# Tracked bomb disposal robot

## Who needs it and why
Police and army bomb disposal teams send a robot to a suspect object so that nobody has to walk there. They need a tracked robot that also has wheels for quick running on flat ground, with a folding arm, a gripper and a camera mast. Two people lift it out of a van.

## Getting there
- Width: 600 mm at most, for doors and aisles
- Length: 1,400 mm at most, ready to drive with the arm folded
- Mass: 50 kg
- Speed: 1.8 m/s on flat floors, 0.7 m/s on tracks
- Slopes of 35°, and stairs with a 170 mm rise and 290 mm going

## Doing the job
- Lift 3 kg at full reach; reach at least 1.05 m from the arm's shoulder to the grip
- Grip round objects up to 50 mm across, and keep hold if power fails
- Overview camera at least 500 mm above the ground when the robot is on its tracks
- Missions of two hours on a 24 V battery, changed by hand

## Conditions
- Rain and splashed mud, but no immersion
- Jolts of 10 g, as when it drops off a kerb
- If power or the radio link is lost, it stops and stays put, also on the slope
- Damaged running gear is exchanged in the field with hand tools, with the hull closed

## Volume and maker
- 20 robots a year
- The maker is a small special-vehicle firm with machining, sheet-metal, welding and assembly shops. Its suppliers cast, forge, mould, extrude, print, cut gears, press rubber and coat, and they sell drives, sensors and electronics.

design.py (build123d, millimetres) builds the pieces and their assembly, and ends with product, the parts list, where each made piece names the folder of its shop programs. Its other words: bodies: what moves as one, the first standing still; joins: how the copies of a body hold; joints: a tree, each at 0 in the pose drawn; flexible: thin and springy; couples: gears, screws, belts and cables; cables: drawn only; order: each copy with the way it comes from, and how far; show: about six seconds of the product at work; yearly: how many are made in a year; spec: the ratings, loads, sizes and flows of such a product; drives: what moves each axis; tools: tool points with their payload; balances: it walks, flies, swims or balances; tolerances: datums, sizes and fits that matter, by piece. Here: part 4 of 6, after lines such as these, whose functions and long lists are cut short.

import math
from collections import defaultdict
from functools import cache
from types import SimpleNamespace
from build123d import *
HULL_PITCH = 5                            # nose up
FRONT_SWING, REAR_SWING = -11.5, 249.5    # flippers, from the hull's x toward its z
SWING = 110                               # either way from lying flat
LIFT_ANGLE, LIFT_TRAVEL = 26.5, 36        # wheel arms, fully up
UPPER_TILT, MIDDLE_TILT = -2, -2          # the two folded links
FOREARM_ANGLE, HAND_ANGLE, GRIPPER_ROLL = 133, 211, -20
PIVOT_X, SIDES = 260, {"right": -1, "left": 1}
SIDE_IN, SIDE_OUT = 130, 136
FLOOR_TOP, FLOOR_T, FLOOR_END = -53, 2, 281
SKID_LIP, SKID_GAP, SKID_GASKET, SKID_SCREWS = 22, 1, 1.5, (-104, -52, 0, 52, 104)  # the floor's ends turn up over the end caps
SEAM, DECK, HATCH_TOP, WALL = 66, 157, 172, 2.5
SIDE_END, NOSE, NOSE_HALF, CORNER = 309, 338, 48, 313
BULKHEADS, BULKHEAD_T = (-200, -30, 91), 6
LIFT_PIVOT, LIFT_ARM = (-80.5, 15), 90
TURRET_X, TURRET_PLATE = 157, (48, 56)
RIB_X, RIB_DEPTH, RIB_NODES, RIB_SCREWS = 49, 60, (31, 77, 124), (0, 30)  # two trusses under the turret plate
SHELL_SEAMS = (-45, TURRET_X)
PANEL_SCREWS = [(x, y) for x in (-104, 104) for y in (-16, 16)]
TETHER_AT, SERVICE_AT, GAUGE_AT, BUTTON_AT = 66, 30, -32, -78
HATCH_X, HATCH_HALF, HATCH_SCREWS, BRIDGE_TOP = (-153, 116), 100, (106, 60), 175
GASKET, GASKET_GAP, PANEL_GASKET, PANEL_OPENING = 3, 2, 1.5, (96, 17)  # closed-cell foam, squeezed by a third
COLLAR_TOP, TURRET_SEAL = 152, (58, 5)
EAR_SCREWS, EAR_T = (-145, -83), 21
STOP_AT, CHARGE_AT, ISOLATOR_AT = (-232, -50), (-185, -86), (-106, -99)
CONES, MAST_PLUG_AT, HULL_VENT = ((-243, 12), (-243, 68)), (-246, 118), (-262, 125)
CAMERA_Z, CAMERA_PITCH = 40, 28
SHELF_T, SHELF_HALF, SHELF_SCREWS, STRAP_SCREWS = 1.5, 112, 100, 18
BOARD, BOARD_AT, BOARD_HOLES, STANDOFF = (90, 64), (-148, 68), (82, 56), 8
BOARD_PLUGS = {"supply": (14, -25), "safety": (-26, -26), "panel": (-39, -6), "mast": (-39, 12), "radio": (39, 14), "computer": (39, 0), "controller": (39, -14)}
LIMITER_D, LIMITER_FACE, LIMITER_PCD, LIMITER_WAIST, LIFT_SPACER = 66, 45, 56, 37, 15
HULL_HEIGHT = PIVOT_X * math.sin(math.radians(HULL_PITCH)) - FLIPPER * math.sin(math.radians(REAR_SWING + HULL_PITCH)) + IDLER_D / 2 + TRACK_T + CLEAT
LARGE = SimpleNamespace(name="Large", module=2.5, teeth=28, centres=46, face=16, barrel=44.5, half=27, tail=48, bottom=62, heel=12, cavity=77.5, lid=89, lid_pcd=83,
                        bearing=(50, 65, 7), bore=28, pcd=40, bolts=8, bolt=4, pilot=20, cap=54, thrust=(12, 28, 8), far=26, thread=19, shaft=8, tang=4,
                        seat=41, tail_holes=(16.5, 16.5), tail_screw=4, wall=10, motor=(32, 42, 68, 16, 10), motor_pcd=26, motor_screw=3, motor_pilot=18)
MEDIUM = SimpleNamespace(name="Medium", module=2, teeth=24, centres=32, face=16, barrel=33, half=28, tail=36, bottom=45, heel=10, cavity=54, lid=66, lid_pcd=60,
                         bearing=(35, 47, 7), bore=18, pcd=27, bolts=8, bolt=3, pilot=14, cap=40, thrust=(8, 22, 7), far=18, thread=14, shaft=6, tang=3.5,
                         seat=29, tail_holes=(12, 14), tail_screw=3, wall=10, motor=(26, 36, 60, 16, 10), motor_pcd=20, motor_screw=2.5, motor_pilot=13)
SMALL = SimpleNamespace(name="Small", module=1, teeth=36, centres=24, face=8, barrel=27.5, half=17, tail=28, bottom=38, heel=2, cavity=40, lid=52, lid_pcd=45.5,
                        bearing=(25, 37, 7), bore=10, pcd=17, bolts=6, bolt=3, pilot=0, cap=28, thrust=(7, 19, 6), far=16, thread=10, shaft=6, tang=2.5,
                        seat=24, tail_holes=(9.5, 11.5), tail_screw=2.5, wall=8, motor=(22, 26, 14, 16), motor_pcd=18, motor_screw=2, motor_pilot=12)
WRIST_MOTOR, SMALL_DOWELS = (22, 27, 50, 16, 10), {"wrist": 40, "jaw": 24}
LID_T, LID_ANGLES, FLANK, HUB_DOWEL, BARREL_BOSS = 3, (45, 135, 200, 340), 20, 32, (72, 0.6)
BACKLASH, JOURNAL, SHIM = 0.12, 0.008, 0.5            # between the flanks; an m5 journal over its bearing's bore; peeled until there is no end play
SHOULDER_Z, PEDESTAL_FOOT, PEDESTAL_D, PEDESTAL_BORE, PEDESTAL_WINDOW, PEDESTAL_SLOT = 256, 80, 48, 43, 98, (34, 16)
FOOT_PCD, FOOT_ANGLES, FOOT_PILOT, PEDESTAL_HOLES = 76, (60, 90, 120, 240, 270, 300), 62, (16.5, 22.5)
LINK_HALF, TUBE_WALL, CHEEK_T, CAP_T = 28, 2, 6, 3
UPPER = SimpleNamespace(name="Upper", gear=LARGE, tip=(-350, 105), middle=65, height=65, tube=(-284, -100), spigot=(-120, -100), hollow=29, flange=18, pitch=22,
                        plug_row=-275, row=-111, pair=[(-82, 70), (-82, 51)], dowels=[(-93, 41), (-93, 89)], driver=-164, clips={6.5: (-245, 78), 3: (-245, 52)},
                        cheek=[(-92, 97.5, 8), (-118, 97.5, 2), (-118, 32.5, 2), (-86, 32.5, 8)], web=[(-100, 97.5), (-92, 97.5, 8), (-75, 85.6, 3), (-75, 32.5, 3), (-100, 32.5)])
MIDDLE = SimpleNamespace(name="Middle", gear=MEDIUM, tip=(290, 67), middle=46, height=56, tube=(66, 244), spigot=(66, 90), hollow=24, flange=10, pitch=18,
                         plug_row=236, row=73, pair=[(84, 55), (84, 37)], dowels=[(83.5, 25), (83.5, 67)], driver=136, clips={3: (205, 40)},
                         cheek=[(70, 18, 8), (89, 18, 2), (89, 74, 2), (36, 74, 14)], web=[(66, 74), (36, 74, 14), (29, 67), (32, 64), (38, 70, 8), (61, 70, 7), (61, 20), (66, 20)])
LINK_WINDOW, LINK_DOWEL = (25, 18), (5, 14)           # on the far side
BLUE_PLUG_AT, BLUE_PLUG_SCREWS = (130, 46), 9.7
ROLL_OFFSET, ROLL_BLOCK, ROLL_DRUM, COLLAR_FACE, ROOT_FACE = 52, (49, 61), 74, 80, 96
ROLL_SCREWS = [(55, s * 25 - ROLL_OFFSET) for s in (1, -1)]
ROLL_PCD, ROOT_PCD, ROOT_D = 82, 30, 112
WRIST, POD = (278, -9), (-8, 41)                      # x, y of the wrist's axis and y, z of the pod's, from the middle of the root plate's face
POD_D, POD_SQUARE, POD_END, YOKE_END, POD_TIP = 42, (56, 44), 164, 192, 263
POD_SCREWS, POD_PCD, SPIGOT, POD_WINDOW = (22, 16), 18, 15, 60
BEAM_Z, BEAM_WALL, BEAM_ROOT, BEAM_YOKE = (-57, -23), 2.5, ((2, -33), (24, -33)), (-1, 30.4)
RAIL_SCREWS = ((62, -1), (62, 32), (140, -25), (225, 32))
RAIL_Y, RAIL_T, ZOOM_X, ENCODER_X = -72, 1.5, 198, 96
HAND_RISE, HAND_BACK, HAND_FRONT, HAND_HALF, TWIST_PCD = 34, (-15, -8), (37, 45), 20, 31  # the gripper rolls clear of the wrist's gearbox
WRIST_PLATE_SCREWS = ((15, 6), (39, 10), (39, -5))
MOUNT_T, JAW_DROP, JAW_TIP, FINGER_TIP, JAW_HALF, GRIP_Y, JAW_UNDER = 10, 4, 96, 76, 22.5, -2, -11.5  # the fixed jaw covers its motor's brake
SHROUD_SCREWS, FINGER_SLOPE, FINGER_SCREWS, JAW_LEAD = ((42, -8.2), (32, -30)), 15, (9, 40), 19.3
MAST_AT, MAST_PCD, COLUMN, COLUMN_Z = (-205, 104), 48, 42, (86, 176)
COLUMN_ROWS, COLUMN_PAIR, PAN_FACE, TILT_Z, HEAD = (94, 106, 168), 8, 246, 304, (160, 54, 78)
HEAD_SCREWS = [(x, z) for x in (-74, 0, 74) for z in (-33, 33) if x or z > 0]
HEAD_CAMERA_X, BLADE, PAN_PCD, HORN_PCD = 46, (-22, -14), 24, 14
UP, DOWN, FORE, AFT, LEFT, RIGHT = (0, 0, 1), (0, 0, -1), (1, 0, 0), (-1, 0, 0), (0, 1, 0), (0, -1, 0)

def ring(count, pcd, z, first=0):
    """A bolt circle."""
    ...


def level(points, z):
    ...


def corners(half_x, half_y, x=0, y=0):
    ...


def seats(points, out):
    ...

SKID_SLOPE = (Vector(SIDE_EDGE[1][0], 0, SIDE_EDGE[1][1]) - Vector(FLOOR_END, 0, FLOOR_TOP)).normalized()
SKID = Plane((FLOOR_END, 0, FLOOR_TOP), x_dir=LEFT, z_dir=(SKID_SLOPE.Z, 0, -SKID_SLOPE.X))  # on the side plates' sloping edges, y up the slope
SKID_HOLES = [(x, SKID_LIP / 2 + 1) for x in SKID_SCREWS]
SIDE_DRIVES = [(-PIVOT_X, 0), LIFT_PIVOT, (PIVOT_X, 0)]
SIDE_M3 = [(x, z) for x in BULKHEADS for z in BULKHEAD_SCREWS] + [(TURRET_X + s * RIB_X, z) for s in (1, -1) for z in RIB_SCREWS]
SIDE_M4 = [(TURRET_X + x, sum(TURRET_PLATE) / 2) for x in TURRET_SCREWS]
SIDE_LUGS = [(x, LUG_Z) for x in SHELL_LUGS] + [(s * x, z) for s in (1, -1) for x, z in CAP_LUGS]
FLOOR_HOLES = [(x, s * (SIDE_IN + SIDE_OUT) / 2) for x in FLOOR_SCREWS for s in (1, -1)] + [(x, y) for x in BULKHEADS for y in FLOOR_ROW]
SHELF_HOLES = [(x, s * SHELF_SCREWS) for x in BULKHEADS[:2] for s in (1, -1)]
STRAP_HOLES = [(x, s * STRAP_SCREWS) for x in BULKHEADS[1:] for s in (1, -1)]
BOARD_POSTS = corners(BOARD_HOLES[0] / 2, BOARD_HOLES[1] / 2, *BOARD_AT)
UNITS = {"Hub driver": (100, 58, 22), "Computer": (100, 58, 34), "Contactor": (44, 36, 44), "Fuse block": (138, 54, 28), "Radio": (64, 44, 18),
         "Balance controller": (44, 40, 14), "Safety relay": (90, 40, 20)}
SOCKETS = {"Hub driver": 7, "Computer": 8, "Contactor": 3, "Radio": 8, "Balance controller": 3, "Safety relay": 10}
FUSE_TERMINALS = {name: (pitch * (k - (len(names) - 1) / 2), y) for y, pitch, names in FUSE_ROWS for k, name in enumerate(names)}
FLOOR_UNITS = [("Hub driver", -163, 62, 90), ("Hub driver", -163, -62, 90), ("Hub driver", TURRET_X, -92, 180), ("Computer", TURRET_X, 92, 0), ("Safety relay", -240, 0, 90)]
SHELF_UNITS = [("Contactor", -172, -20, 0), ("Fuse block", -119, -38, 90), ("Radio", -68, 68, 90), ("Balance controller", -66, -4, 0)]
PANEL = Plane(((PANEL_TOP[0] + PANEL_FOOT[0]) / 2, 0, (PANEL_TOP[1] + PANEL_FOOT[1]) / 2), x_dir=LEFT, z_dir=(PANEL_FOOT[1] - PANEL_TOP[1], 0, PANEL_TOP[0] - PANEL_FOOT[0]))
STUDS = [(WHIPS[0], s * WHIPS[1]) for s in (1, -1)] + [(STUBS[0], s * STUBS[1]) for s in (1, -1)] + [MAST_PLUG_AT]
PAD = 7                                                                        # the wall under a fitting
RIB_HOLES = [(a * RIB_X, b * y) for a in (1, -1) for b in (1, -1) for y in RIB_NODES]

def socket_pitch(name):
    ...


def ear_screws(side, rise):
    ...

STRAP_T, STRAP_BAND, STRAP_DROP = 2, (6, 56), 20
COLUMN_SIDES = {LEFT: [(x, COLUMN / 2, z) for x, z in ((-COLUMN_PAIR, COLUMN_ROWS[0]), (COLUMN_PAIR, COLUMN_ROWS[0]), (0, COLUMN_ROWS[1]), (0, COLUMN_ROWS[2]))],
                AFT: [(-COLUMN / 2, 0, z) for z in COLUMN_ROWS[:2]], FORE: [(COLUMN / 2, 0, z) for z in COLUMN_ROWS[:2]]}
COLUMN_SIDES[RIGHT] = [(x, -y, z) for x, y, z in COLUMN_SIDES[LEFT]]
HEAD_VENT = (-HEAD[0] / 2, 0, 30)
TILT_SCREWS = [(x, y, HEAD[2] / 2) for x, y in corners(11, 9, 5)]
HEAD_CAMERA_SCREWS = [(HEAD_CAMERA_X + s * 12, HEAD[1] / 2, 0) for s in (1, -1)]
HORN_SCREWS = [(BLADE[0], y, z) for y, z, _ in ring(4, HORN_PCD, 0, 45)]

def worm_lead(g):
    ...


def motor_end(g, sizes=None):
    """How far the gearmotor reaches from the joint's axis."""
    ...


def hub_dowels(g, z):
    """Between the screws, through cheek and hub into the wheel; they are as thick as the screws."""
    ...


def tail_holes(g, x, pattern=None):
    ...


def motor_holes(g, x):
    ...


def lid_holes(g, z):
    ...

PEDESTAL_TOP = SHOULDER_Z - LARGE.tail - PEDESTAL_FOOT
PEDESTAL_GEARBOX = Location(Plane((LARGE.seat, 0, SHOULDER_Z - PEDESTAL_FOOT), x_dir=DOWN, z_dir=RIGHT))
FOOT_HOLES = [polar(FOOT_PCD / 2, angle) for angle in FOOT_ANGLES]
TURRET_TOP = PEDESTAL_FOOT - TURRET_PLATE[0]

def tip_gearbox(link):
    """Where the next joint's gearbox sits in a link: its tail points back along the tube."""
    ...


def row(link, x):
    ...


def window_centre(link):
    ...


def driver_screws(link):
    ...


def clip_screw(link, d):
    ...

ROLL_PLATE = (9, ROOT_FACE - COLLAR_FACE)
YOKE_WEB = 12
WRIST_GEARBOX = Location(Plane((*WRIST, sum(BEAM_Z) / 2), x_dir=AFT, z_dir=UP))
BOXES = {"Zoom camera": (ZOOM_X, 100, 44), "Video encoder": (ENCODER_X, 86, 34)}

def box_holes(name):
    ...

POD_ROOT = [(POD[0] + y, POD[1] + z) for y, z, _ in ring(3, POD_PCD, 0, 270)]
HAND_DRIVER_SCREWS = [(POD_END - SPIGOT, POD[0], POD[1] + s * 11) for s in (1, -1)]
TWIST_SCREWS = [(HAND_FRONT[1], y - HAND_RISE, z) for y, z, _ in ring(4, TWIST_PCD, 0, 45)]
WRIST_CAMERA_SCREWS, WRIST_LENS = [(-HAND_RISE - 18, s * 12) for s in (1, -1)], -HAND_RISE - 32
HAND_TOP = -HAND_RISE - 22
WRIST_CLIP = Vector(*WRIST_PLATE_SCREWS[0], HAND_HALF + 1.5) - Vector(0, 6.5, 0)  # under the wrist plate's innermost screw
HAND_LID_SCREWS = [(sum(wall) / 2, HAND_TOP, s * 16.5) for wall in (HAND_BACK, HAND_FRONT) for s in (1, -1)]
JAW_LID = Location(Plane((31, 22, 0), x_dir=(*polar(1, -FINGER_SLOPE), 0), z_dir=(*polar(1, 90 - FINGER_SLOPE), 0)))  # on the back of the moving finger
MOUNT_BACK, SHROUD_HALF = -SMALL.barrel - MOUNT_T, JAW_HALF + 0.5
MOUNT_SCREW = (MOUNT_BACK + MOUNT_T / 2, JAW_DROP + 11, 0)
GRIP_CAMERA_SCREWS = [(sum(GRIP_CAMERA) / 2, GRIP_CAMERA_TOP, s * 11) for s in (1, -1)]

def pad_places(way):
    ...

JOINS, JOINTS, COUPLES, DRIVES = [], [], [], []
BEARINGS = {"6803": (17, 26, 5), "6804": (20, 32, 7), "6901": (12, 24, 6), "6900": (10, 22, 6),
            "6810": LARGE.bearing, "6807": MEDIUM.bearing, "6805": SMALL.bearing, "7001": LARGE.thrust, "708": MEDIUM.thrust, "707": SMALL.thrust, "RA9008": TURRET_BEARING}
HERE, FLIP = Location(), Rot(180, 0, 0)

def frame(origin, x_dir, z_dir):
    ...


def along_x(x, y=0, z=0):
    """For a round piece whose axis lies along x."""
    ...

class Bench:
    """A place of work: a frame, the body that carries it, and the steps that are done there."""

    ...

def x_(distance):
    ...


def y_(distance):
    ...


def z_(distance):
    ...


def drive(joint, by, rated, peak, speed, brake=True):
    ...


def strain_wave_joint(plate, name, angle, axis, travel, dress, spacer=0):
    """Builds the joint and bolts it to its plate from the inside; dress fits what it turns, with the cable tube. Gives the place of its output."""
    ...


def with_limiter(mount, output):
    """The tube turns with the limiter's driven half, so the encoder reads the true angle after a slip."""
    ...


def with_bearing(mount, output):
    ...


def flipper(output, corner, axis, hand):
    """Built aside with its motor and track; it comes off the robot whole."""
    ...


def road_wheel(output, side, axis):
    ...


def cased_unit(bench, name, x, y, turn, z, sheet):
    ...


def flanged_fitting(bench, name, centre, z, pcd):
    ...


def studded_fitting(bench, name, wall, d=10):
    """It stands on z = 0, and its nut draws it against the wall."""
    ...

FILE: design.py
def worm_gearbox(bench, g, name, output, sense, travel, rating):
    """bench: the housing's frame; output: the frame of the link that it turns; sense: 1 if the joint counts about the housing's z.
    Gives that link's bench, and a function that bolts the gearmotor's seat to the tail."""
    link = Plane(bench.place.inverse() * output)
    turn, pitch = math.degrees(math.atan2(link.x_dir.Y, link.x_dir.X)) - 360 / g.bolts * (link.z_dir.Z < 0), 360 / g.teeth
    wheel = bench.hinge(name, z_(sense), range=travel).at(Rot(0, 0, turn))
    line = bench.at(along_x(0, -g.centres))
    shaft = line.hinge(f"{name} worm", UP).at(Rot(0, 0, (pitch / 2 - (turn + 90) % pitch) * g.teeth))
    big, small = ({size: number for number, size in BEARINGS.items()}[size] for size in (g.bearing, g.thrust))
    housing = bench.fit(f"{g.name} worm housing")
    _, far = line.bearing(small, -g.far - g.thrust[2], z_(g.tail + g.far + 15), (bench.body, housing), (shaft.body, None))
    _, inner = bench.bearing(big, g.half - 9, z_(-2 * g.half - 5), (bench.body, housing), (name, None))
    wheel.fit(f"{g.name} wheel hub", z_(-2 * g.half - 10), press=inner)
    gear = wheel.fit(f"{g.name} worm wheel", z_(-g.half - 15))
    hub = wheel.fit(f"{g.name} wheel hub", z_(-g.half), place=Rot(0, 0, 360 / g.bolts) * FLIP)
    group = bench.aside()
    lid = group.fit(f"{g.name} worm lid")
    group.fit(f"{g.name} lid shim", z_(12), place=Pos(0, 0, 2 - SHIM - g.half))
    group.bearing(big, 2 - g.half, z_(12), (bench.body, lid), (name, hub))
    bench.take(group, f"{name} lid", z_(-20))
    bench.screws("Sunk", 2.5, 8, lid_holes(g, -g.half), DOWN)
    # The tail bearing is pressed onto the worm at the bench. The far one lies in a blind bore, so its journal slides in, in medium-strength retaining compound
    spindle = shaft.aside()
    worm = spindle.fit(f"{g.name} worm", glue=far)
    spindle.bearing(small, g.tail + 2 - g.thrust[2], z_(15), (bench.body, housing), (shaft.body, worm))
    shaft.take(spindle, f"{name} worm shaft", z_(g.tail + g.far + 15), lead=worm_lead(g), at=shaft.point())
    COUPLES.append({"follows": shaft.body, "drive": name, "ratio": -sense * g.teeth, "between": [worm, gear]})

    def seat(group, lengths, moves, pattern=None, screw_moves=lambda side: []):
        face, motor = Pos(0, 0, g.tail + g.wall), f"{name.capitalize()} gearmotor"
        parts = [group.at(along_x(0, -g.centres)).copy(motor, face), shaft.copy(f"{motor} shaft", face)]
        group.put(parts, *moves)
        group.screws("Cap", g.motor_screw, lengths[0], motor_holes(g, g.tail + 3 + g.motor_screw), AFT)
        group.at(along_x(g.tail + 2, -g.centres)).fit(f"{g.name} shim", z_(-12))
        bench.take(group, f"{name} motor", x_(15))
        for s in (1, -1):
            bench.screws("Cap", g.tail_screw, lengths[1], [p for p in tail_holes(g, g.tail + g.wall, pattern) if p[2] * s > 0], FORE, *screw_moves(s))
        drive(name, parts, *rating)

    return Bench(output, name, []), seat


def joint_caps(link, g):
    for place in (HERE, FLIP):
        cap = link.at(place * Pos(0, 0, g.half + 1 + CHEEK_T))
        cap.fit(f"{g.name} joint cap", z_(10))
        cap.screws("Button", g.bolt, 35, ring(g.bolts, g.pcd, CAP_T), UP)
        cap.screws("Button", g.bolt + 1, 12, [(0, 0, CAP_T)], UP)


def cheeks(link, name, g, rows, dowels=()):
    """Dowels carry the joint's torque from wheel to cheek, and from cheek to link."""
    half = g.half + 1
    for s in (1, -1):
        face, out = s * (half + CHEEK_T), (0, 0, s)
        cheek = link.fit(name, z_(s * 12), place=Pos(0, 0, half if s > 0 else face))
        link.dowels(g.bolt, HUB_DOWEL, hub_dowels(g, face), out, cheek)
        if dowels:
            link.dowels(*LINK_DOWEL, level(dowels, face), out, cheek)
        for m, length, points in rows:
            link.screws("Button", m, length, level(points, face), out)


def link_driver(link, k):
    """Its inner sockets are plugged before it goes on."""
    link.fit("Link driver", z_(-20), place=Pos(*window_centre(k), -LINK_HALF) * FLIP)
    link.screws("Tapping", 2.9, 6.5, level(driver_screws(k), -LINK_HALF - 3), DOWN)
    for d, centre in k.clips.items():
        link.fit(f"Cable clip {d}", z_(-10), place=Pos(*centre, -LINK_HALF) * FLIP)
        link.screws("Tapping", 2.9, 6.5, [(*clip_screw(k, d), -LINK_HALF - 2)], DOWN)


def folding_link(main, link, k, name, output, sense, travel, rating):
    """Tube, bridge and the next gearbox are joined aside; the cheeks then tie the link to the last wheel."""
    g, way = k.gear, math.copysign(1, k.tip[0])
    group = link.aside()
    group.fit(f"{k.name} tube")
    if k is MIDDLE:
        group.fit("Blue plug", z_(15), place=Pos(*BLUE_PLUG_AT, LINK_HALF))
        group.screws("Tapping", 2.2, 9.5, level(corners(BLUE_PLUG_SCREWS, BLUE_PLUG_SCREWS, *BLUE_PLUG_AT), LINK_HALF + 3), UP)
    group.fit(f"{k.name} bridge", x_(-way * 30))
    box = link.at(tip_gearbox(k)).aside()
    following, seat = worm_gearbox(box, g, name, output, sense, travel, rating)
    plug = box.aside()
    plug.fit(f"{k.name} plug")
    seat(plug, (10, 16), [x_(45)])
    group.take(box, f"{name} gearbox", x_(way * (motor_end(g) - g.tail)))
    for s in (1, -1):
        group.screws("Button", 4, 8, level(row(k, k.plug_row), s * LINK_HALF), (0, 0, s))
    if k is UPPER:
        group.at(tip_gearbox(k)).many("Rest buffer", seats([(g.tail + 14, k.middle - k.tip[1] - k.height / 2, 0)], RIGHT), y_(-10))
    link.steps = following.steps = main.steps
    link.take(group, f"{k.name.lower()} arm", y_(150))
    cheeks(link, f"{k.name} cheek", LARGE, [(4, 16, row(k, k.row)), (4 if k is UPPER else 3, 16, k.pair)], k.dowels)
    joint_caps(link, LARGE)
    link_driver(link, k)
    return following


def hand_and_gripper(hand):
    """Built aside, on the hand's frame."""
    g = SMALL
    carrier = hand.fit("Hand frame")
    hand.fit("Wrist plate", z_(10), place=Pos(0, 0, HAND_HALF))
    hand.screws("Button", 3, 6, level(WRIST_PLATE_SCREWS[1:], HAND_HALF + 1.5), UP)
    hand.fit("Cable clip 3", z_(10), place=Pos(WRIST_CLIP))
    hand.screws("Button", 3, 8, level(WRIST_PLATE_SCREWS[:1], WRIST_CLIP.Z + 2), UP)
    case = hand.at(along_x(HAND_FRONT[0], -HAND_RISE))
    twist = case.hinge("gripper roll", UP, range=[-180 - GRIPPER_ROLL, 180 - GRIPPER_ROLL]).at(Rot(0, 0, GRIPPER_ROLL))
    parts = [case.copy("Twist actuator"), twist.copy("Twist actuator shaft")]
    case.put(parts, z_(-80))
    drive(twist.body, parts, 5, 9, 60)
    hand.screws("Sunk", 2.5, 12, TWIST_SCREWS, FORE)
    hand.fit("Hand lid", y_(-10), place=frame((0, HAND_TOP, 0), FORE, RIGHT))
    hand.screws("Button", 2.5, 6, [(x, y - 1.5, z) for x, y, z in HAND_LID_SCREWS], RIGHT)
    hand.fit("Wrist cover", x_(-15))
    hand.fit("Wrist camera", x_(-20))
    hand.screws("Button", 2.5, 30, [(HAND_BACK[0] - 25, y, z) for y, z in WRIST_CAMERA_SCREWS], AFT)
    gripper = hand.at(Pos(0, -HAND_RISE) * Rot(GRIPPER_ROLL, 0, 0) * Pos(HAND_FRONT[1] + 2 - MOUNT_BACK, JAW_DROP) * FLIP, twist.body)
    group = gripper.aside()
    finger, seat = worm_gearbox(group, g, "jaw", group.place, 1, [0, 75], (9, 14, 14))  # its brake keeps the worm from creeping when shaken
    finger.steps = group.steps
    lower = group.aside()
    jaw = lower.fit("Fixed jaw")
    lower.many("Jaw pad", pad_places(-1), y_(10), glue=jaw)
    lower.fit("Grip camera", y_(10))
    lower.screws("Sunk", 2, 10, GRIP_CAMERA_SCREWS, LEFT)
    lower.fit("Jaw grommet", x_(12), place=along_x(g.tail + g.wall, -g.centres, JAW_LEAD), press=jaw)
    seat(lower, (8, 14), [x_(75)])
    upper = finger.aside()
    jaw = upper.fit("Moving jaw")
    upper.many("Jaw pad", pad_places(1), y_(-20), glue=jaw)
    upper.at(JAW_LID).fit("Finger cover", z_(10))
    upper.at(JAW_LID).screws("Sunk", 2.5, 8, [(x, 0, 3.5) for x in FINGER_SCREWS], UP)
    finger.take(upper, "finger", y_(50))
    finger.dowels(g.bolt, SMALL_DOWELS["jaw"], hub_dowels(g, -JAW_HALF), DOWN, jaw)
    finger.screws("Sunk", 3, 45, ring(g.bolts, g.pcd, JAW_HALF), UP)
    group.fit("Jaw shroud", y_(-45))
    for s in (1, -1):
        group.screws("Button", 2.5, 6, level(SHROUD_SCREWS, s * (SHROUD_HALF + 2)), (0, 0, s))
    group.fit("Gripper mount", x_(-10))
    group.screws("Sunk", 2.5, 16, tail_holes(g, MOUNT_BACK), AFT)
    gripper.take(group, "gripper", x_(20))
    gripper.screws("Sunk", 4, 16, [MOUNT_SCREW], LEFT)
    return gripper, carrier


def forearm(root):
    g = SMALL
    group = root.aside()
    group.fit("Roll housing", place=along_x(0, -ROLL_OFFSET))
    collar = group.at(along_x(COLLAR_FACE, -ROLL_OFFSET))
    rolling = collar.hinge("forearm roll", UP, range=[-170, 170])
    parts = [collar.copy("Roll actuator"), rolling.copy("Roll actuator output")]
    collar.put(parts, z_(40))
    drive(rolling.body, parts, 10, 25, 45)
    collar.screws("Sunk", 3, 10, ring(4, ROLL_PCD, 5, 45), UP)
    arm = group.at(Pos(ROOT_FACE, -ROLL_OFFSET, 0), rolling.body)
    plate = rolling.aside()
    beams = Bench(arm.place, arm.body, plate.steps)
    disc = plate.fit("Root plate")
    plate.fit("Root grommet", z_(10), place=Pos(0, 0, ROLL_PLATE[1]), press=disc)
    beams.fit("Pod tube", x_(10), place=along_x(0, *POD))
    box = arm.at(WRIST_GEARBOX).aside()
    flexed = HAND_ANGLE - FOREARM_ANGLE
    hand, seat = worm_gearbox(box, g, "wrist", arm.place * Pos(WRIST) * Rot(0, 0, flexed), 1, [-100 - flexed, 100 - flexed], (10, 15, 45))
    channel = box.aside()
    Bench(arm.place, arm.body, channel.steps).fit("Forearm beam")
    seat(channel, (8, 14), [x_(16), z_(-40)], screw_moves=lambda side: [x_(sum(WRIST_MOTOR[1:])), z_(-40)])
    beams.take(box, "beam", x_(10))
    plate.screws("Sunk", 4, 16, level([*POD_ROOT, *BEAM_ROOT], ROLL_PLATE[0]), DOWN)
    collar.take(plate, "forearm root", z_(20))
    rolling.screws("Sunk", 4, 12, ring(6, ROOT_PCD, ROLL_PLATE[1]), UP)
    yoke = arm.aside()
    yoke.fit("Forearm yoke")
    yoke.fit("Hand driver", x_(-10))
    yoke.screws("Cap", 3, 20, [(POD_END, y, z) for _, y, z in HAND_DRIVER_SCREWS], FORE)
    nose = yoke.fit("Pod head", x_(10), place=along_x(YOKE_END, *POD))
    yoke.fit("Cord grip", x_(12), place=along_x(POD_TIP + 12, *POD), press=nose)
    yoke.screws("Tapping", 2.9, 19, [(POD_END + 18, y, z) for y, z in corners(*POD_SCREWS, *POD)], AFT)
    arm.take(yoke, "pod head", x_(78), z_(60))
    for s in (1, -1):
        arm.screws("Sunk", 4, 16, [(POD_END - 7, POD[0] + s * POD_SQUARE[0] / 2, POD[1])], (0, s, 0))
    arm.screws("Button", 4, 8, [(POD_END + YOKE_WEB / 2, y, BEAM_Z[1] - BEAM_WALL) for y in BEAM_YOKE], DOWN)
    gripper, carrier = hand_and_gripper(hand)
    arm.take(hand, "hand", x_(120))
    # Two dowels through both hubs and the wheel locate the hand and carry the wrist's torque.
    Bench(hand.place, hand.body, arm.steps).dowels(g.bolt, SMALL_DOWELS["wrist"], hub_dowels(g, BEAM_Z[0]), DOWN, carrier)
    cap = Bench(hand.place * FLIP * Pos(0, 0, 1 - BEAM_Z[0]), hand.body, arm.steps)
    cap.fit("Small joint cap", z_(10))
    cap.screws("Sunk", 3, 45, ring(g.bolts, g.pcd, CAP_T), UP)
    rail = arm.aside()
    rail.fit("Unit rail")
    for name in BOXES:
        rail.fit(name, y_(-10))
        rail.screws("Button", 3, 8, [(x, y + RAIL_T, z) for x, y, z in box_holes(name)], LEFT)
    arm.take(rail, "unit rail", z_(-30))
    arm.screws("Button", 3, 8, level(RAIL_SCREWS, BEAM_Z[0] - RAIL_T), DOWN)
    root.take(group, "forearm", x_(60))
    cheeks(root, "Root cheek", MEDIUM, [(5, 14, ROLL_SCREWS)])
    joint_caps(root, MEDIUM)
    return arm, hand, gripper

def camera_mast(deck):
    group = deck.aside()
    group.fit("Mast foot")
    group.fit("Mast column", z_(35))
    pan = group.hinge("mast pan", UP, range=[-80, 260])
    parts = [group.copy("Pan servo"), pan.copy("Pan servo output")]
    group.put(parts, z_(25))
    drive(pan.body, parts, 2, 4, 60)
    for out in (LEFT, RIGHT, AFT):
        group.screws("Button", 4, 8, COLUMN_SIDES[out], out)
    group.fit("Mast lamp", x_(10))
    group.screws("Button", 4, 30, [(COLUMN / 2 + 22, 0, z) for z in COLUMN_ROWS[:2]], FORE)
    neck = pan.at(Pos(0, 0, TILT_Z))
    blade = neck.fit("Mast neck", z_(10))
    pan.fit("Grommet", z_(7), place=Pos(0, 0, PAN_FACE + 6), press=blade)
    pan.screws("Cap", 3, 12, ring(4, PAN_PCD, PAN_FACE + 6, 45), UP)
    head = neck.hinge("mast tilt", AFT, range=[-30, 90])
    parts = [neck.copy("Tilt servo horn"), head.copy("Tilt servo")]
    neck.put(parts, z_(40))
    drive(head.body, parts, 2, 4, 60)
    neck.screws("Button", 2.5, 12, HORN_SCREWS, AFT)
    box = head.fit("Head box", z_(9), y_(70))
    head.fit("Head vent", x_(-10), place=frame(HEAD_VENT, LEFT, AFT), glue=box)
    head.screws("Button", 2.5, 8, TILT_SCREWS, UP)
    head.fit("Head camera", y_(-60))
    head.screws("Button", 3, 8, HEAD_CAMERA_SCREWS, LEFT)
    face = head.at(frame((0, 2 - HEAD[1] / 2, 0), FORE, RIGHT))
    face.fit("Head face", z_(15))
    face.screws("Tapping", 2.2, 9.5, level(HEAD_SCREWS, 2), UP)
    deck.take(group, "mast", z_(20))
    deck.screws("Cap", 4, 12, ring(4, MAST_PCD, -PAD, 45), DOWN, y_(-50), z_(-100))
    return neck, head


def rear_shell(hull):
    group = hull.aside()
    shell = group.fit("Rear shell")
    for s in (1, -1):
        points, out = ear_screws(s, 0)
        group.many("Insert", seats(points, out), out * 10, press=shell)
    for name, centre, pcd in (("Stop button", STOP_AT, 48), ("Charging socket", CHARGE_AT, 48), ("Data antenna", CONES[0], 37), ("Satellite antenna", CONES[1], 37)):
        flanged_fitting(group, name, centre, DECK, pcd)
    flanged_fitting(group, "Main switch", ISOLATOR_AT, BRIDGE_TOP, 48)
    studded_fitting(group.at(Pos(*MAST_PLUG_AT, DECK)), "Mast plug", WALL)
    group.fit("Hull vent", z_(10), place=Pos(*HULL_VENT, DECK), glue=shell)
    group.at(PANEL.location).fit("Panel gasket", z_(10), place=Pos(0, 0, -1), glue=shell)
    panel = group.at(PANEL.location).aside()
    panel.fit("Switch panel")
    for name, x, d in (("Tether socket", TETHER_AT, 20), ("Service socket", SERVICE_AT, 20), ("Charge gauge", GAUGE_AT, 10), ("Start button", BUTTON_AT, 10)):
        studded_fitting(panel.at(Pos(x, 0, 1.5)), name, 1.5, d)
    group.take(panel, "switch panel", PANEL.z_dir * 30)
    group.at(PANEL.location).screws("Tapping", 2.9, 9.5, level(PANEL_SCREWS, 1.5), UP)
    mast = camera_mast(group.at(Pos(*MAST_AT, DECK)))
    hull.take(group, "rear shell", z_(120))
    return mast


def chassis(hull):
    """The tub with its seven joints and the electrics; the side plates' edges and the joint flanges are bedded in sealant. Gives the joints' outputs."""
    floor = hull.fit("Floor", place=Pos(0, 0, FLOOR_TOP - FLOOR_T))
    for turn in (0, 180):
        hull.at(Rot(0, 0, turn) * SKID.location).fit("Skid gasket", z_(-10), place=Pos(0, 0, SKID_GAP - SKID_GASKET), glue=floor)
    for unit in FLOOR_UNITS:
        cased_unit(hull, *unit, FLOOR_TOP, FLOOR_T)
    hull.many("Bulkhead", [along_x(x) for x in BULKHEADS], z_(60))
    outputs = {}
    for side, s in SIDES.items():
        plate = hull.at(frame((0, s * SIDE_IN, 0), FORE, (0, s, 0)))
        group = plate.aside()
        wall = group.fit(f"{side.title()} side plate")
        for name, (x, z), angle, travel in ((f"rear {side} swing", SIDE_DRIVES[0], REAR_SWING, [180 - SWING - REAR_SWING, 180 + SWING - REAR_SWING]),
                                            (f"{side} lift", LIFT_PIVOT, LIFT_ANGLE, [-LIFT_TRAVEL, 0]),
                                            (f"front {side} swing", SIDE_DRIVES[2], FRONT_SWING, [-SWING - FRONT_SWING, SWING - FRONT_SWING])):
            outputs[name] = strain_wave_joint(group.at(Pos(x, -s * z)), name, -s * angle, z_(-s), travel, with_limiter, LIFT_SPACER * ("lift" in name))
            outputs[name].steps = hull.steps
        plate.take(group, f"{side} side", z_(110))
        if side == "right":
            turret = hull.at(Pos(TURRET_X, 0, TURRET_PLATE[0])).aside()
            turret.fit("Turret plate")
            turret.many("Turret rib", [along_x(x) for x in (-RIB_X, RIB_X)], z_(-10))
            turret.screws("Sunk", 3, 16, level(RIB_HOLES, TURRET_PLATE[1] - TURRET_PLATE[0]), UP)
            outputs["turret"] = strain_wave_joint(turret, "turret", 0, UP, [-170, 170], with_bearing, LIFT_SPACER)
            outputs["turret"].steps = hull.steps
            hull.take(turret, "turret", z_(110))
        for m, length, points in ((3, 12, SIDE_M3), (4, 16, SIDE_M4)):
            hull.screws("Sunk", m, length, [(x, s * SIDE_OUT, z) for x, z in points], (0, s, 0))
    hull.screws("Button", 3, 8, level(FLOOR_HOLES, FLOOR_TOP - FLOOR_T), DOWN)
    hull.fit("Battery", z_(130), place=Pos(sum(BULKHEADS[1:]) / 2, 0, FLOOR_TOP))
    hull.fit("Battery strap", z_(40), place=Pos(0, 0, SEAM))
    hull.screws("Button", 3, 8, level(STRAP_HOLES, SEAM + STRAP_T), UP)
    shelf = hull.at(Pos(0, 0, SEAM)).aside()
    sheet = shelf.fit("Shelf")
    shelf.many("Standoff", seats(level(BOARD_POSTS, 0), UP), z_(-12), press=sheet)
    shelf.fit("Power board", z_(10), place=Pos(*BOARD_AT, STANDOFF))
    shelf.screws("Button", 3, 6, level(BOARD_POSTS, STANDOFF + 1.6), UP)
    for unit in SHELF_UNITS:
        cased_unit(shelf, *unit, SHELF_T, SHELF_T)
    hull.take(shelf, "shelf", z_(30))
    hull.screws("Button", 3, 8, level(SHELF_HOLES, SEAM + SHELF_T), UP)
    for end, turn in (("nose", 0), ("tail", 180)):
        cap = hull.at(Rot(0, 0, turn))
        group = cap.aside()
        group.fit("End cap")
        group.fit("Drive camera", x_(35), place=along_x(NOSE, 0, CAMERA_Z))
        group.screws("Tapping", 2.9, 9.5, [(NOSE + 3, y, z) for y, z in corners(CAMERA_PITCH / 2, CAMERA_PITCH / 2, 0, CAMERA_Z)], FORE)
        cap.take(group, f"{end} cap", SKID_SLOPE * 70)
        cap.at(SKID.location).screws("Tapping", 2.9, 9.5, level(SKID_HOLES, SKID_GAP + FLOOR_T), UP)
    hull.fit("Deck gasket", z_(70), place=Pos(0, 0, SEAM), glue=wall)
    return outputs


def robot():
    hull = Bench(Pos(0, 0, HULL_HEIGHT) * Rot(0, -HULL_PITCH, 0), "hull", [])
    outputs = chassis(hull)
    turret = outputs["turret"]
    foot = turret.at(Pos(0, 0, TURRET_TOP + LIFT_SPACER))
    box = foot.at(PEDESTAL_GEARBOX).aside()
    shoulder = hull.place * frame((TURRET_X + LARGE.seat, 0, SHOULDER_Z), FORE, RIGHT) * Rot(0, 0, UPPER_TILT)
    upper, seat = worm_gearbox(box, LARGE, "shoulder", shoulder, -1, [0, 180], (100, 130, 20))
    column = box.aside()
    pedestal = Bench(foot.place, foot.body, column.steps).fit("Pedestal")
    seat(column, (10, 16), [x_(PEDESTAL_TOP + 10)], PEDESTAL_HOLES, lambda side: [z_(40 * side)])
    foot.take(box, "pedestal", z_(40))
    foot.screws("Cap", 5, 12, level(FOOT_HOLES, 6), UP)
    for name in ("Coil grommet", "Window seal"):
        foot.fit(name, x_(12), press=pedestal)

    group = hull.aside()
    shell = group.fit("Middle shell")
    group.many("Insert", seats([(HATCH_SCREWS[0], s * HATCH_SCREWS[1], DECK) for s in (1, -1)], UP), z_(10), press=shell)
    for name, (x, y) in zip(("Whip antenna", "Whip antenna", "Stub antenna", "Stub antenna"), STUDS):
        studded_fitting(group.at(Pos(x, y, DECK)), name, WALL)
    for name, seam, way in (("Rear seam gasket", SHELL_SEAMS[0], -1), ("Front seam gasket", SHELL_SEAMS[1], 1)):
        middle = seam + way * (GASKET - GASKET_GAP) / 2
        group.many(name, [frame((middle - s * GASKET / 2, 0, 0), (0, s, 0), (s, 0, 0)) for s in (1, -1)], x_(way * 10), glue=shell)
    hull.take(group, "middle shell", z_(20), x_(-60), z_(260))
    hull.fit("Nose shell", z_(20), x_(160))
    neck, head = rear_shell(hull)
    for s in SIDES.values():
        hull.screws("Tapping", 3.5, 16, [(x, s * SIDE_OUT, z) for x, z in SIDE_LUGS], (0, s, 0))
    hull.lay("Turret seal", "opened", shell, Pos(TURRET_X, 0, COLLAR_TOP - TURRET_SEAL[1]))
    lift_off = z_(35), x_(12), z_(205), y_(-350)
    hull.fit("Hatch gasket", *lift_off, place=Pos(0, 0, DECK), glue=shell)
    hull.fit("Hatch", *lift_off)
    hull.screws("Button", 4, 20, [(HATCH_SCREWS[0], s * HATCH_SCREWS[1], HATCH_TOP) for s in (1, -1)], UP)
    for s in SIDES.values():
        hull.screws("Button", 4, 25, *ear_screws(s, EAR_T))

    hubs = {}
    for side, s in SIDES.items():
        for end, hand in (("rear", -s), ("front", s)):
            hubs[f"{end} {side}"] = flipper(outputs[f"{end} {side} swing"], f"{end} {side}", z_(s), hand)
        hubs[side] = road_wheel(outputs[f"{side} lift"], side, z_(s))

    elbow = upper.place * Pos(UPPER.tip) * Rot(0, 0, MIDDLE_TILT - UPPER_TILT)
    middle = folding_link(hull, upper, UPPER, "elbow", elbow, 1, [0, 170], (80, 110, 25))
    root = folding_link(hull, middle, MIDDLE, "third pitch", elbow * Pos(MIDDLE.tip) * Rot(0, 0, FOREARM_ANGLE - MIDDLE_TILT), -1, [-210, 10], (32, 48, 30))
    arm, hand, gripper = forearm(root)
    # The controller keeps the links apart: these joints have their whole range once the others stand so.
    unfold = {"turret": {"shoulder": 65, "elbow": 90}, "shoulder": {"elbow": 90}, "elbow": {"shoulder": 90}, "third pitch": {"elbow": 90}, "wrist": {"gripper roll": -GRIPPER_ROLL}}
    for joint in JOINTS:
        joint.update({"after": unfold[joint["name"]]} if joint["name"] in unfold else {})
    return SimpleNamespace(hull=hull, outputs=outputs, hubs=hubs, foot=foot, upper=upper, middle=middle, root=root, forearm=arm, hand=hand, gripper=gripper, neck=neck, head=head)


ROBOT = robot()


# ================================================================ wiring
def socket(name, k, copy=0):
    """The top of the k-th socket of a cased unit in the hull."""
    units = [(*unit, FLOOR_TOP) for unit in FLOOR_UNITS] + [(*unit, SEAM + SHELF_T) for unit in SHELF_UNITS]
    _, x, y, turn, z = [unit for unit in units if unit[0] == name][copy]
    _, width, height = UNITS[name]
    return (Pos(x, y, z) * Rot(0, 0, turn) * Pos(socket_pitch(name) * (k - (SOCKETS[name] - 1) / 2), 7 - width / 2, height)).position


def board_plug(name):
    x, y = BOARD_PLUGS[name]
    return BOARD_AT[0] + x, BOARD_AT[1] + y, SEAM + STANDOFF + 1.6


def fuse_terminal(name):
    _, x, y, turn = next(unit for unit in SHELF_UNITS if unit[0] == "Fuse block")
    return (Pos(x, y, SEAM + SHELF_T) * Rot(0, 0, turn) * Pos(*FUSE_TERMINALS[name], UNITS["Fuse block"][2])).position


MOTOR_CORES = ((3.5, 0, 1.9), (2.2, -2.3, -0.6), (2.2, 2.3, -0.6), (2.2, 0, -2.1))  # diameter, and place in the bundle: outward in its bends, and across them
CORE_BEND = 12
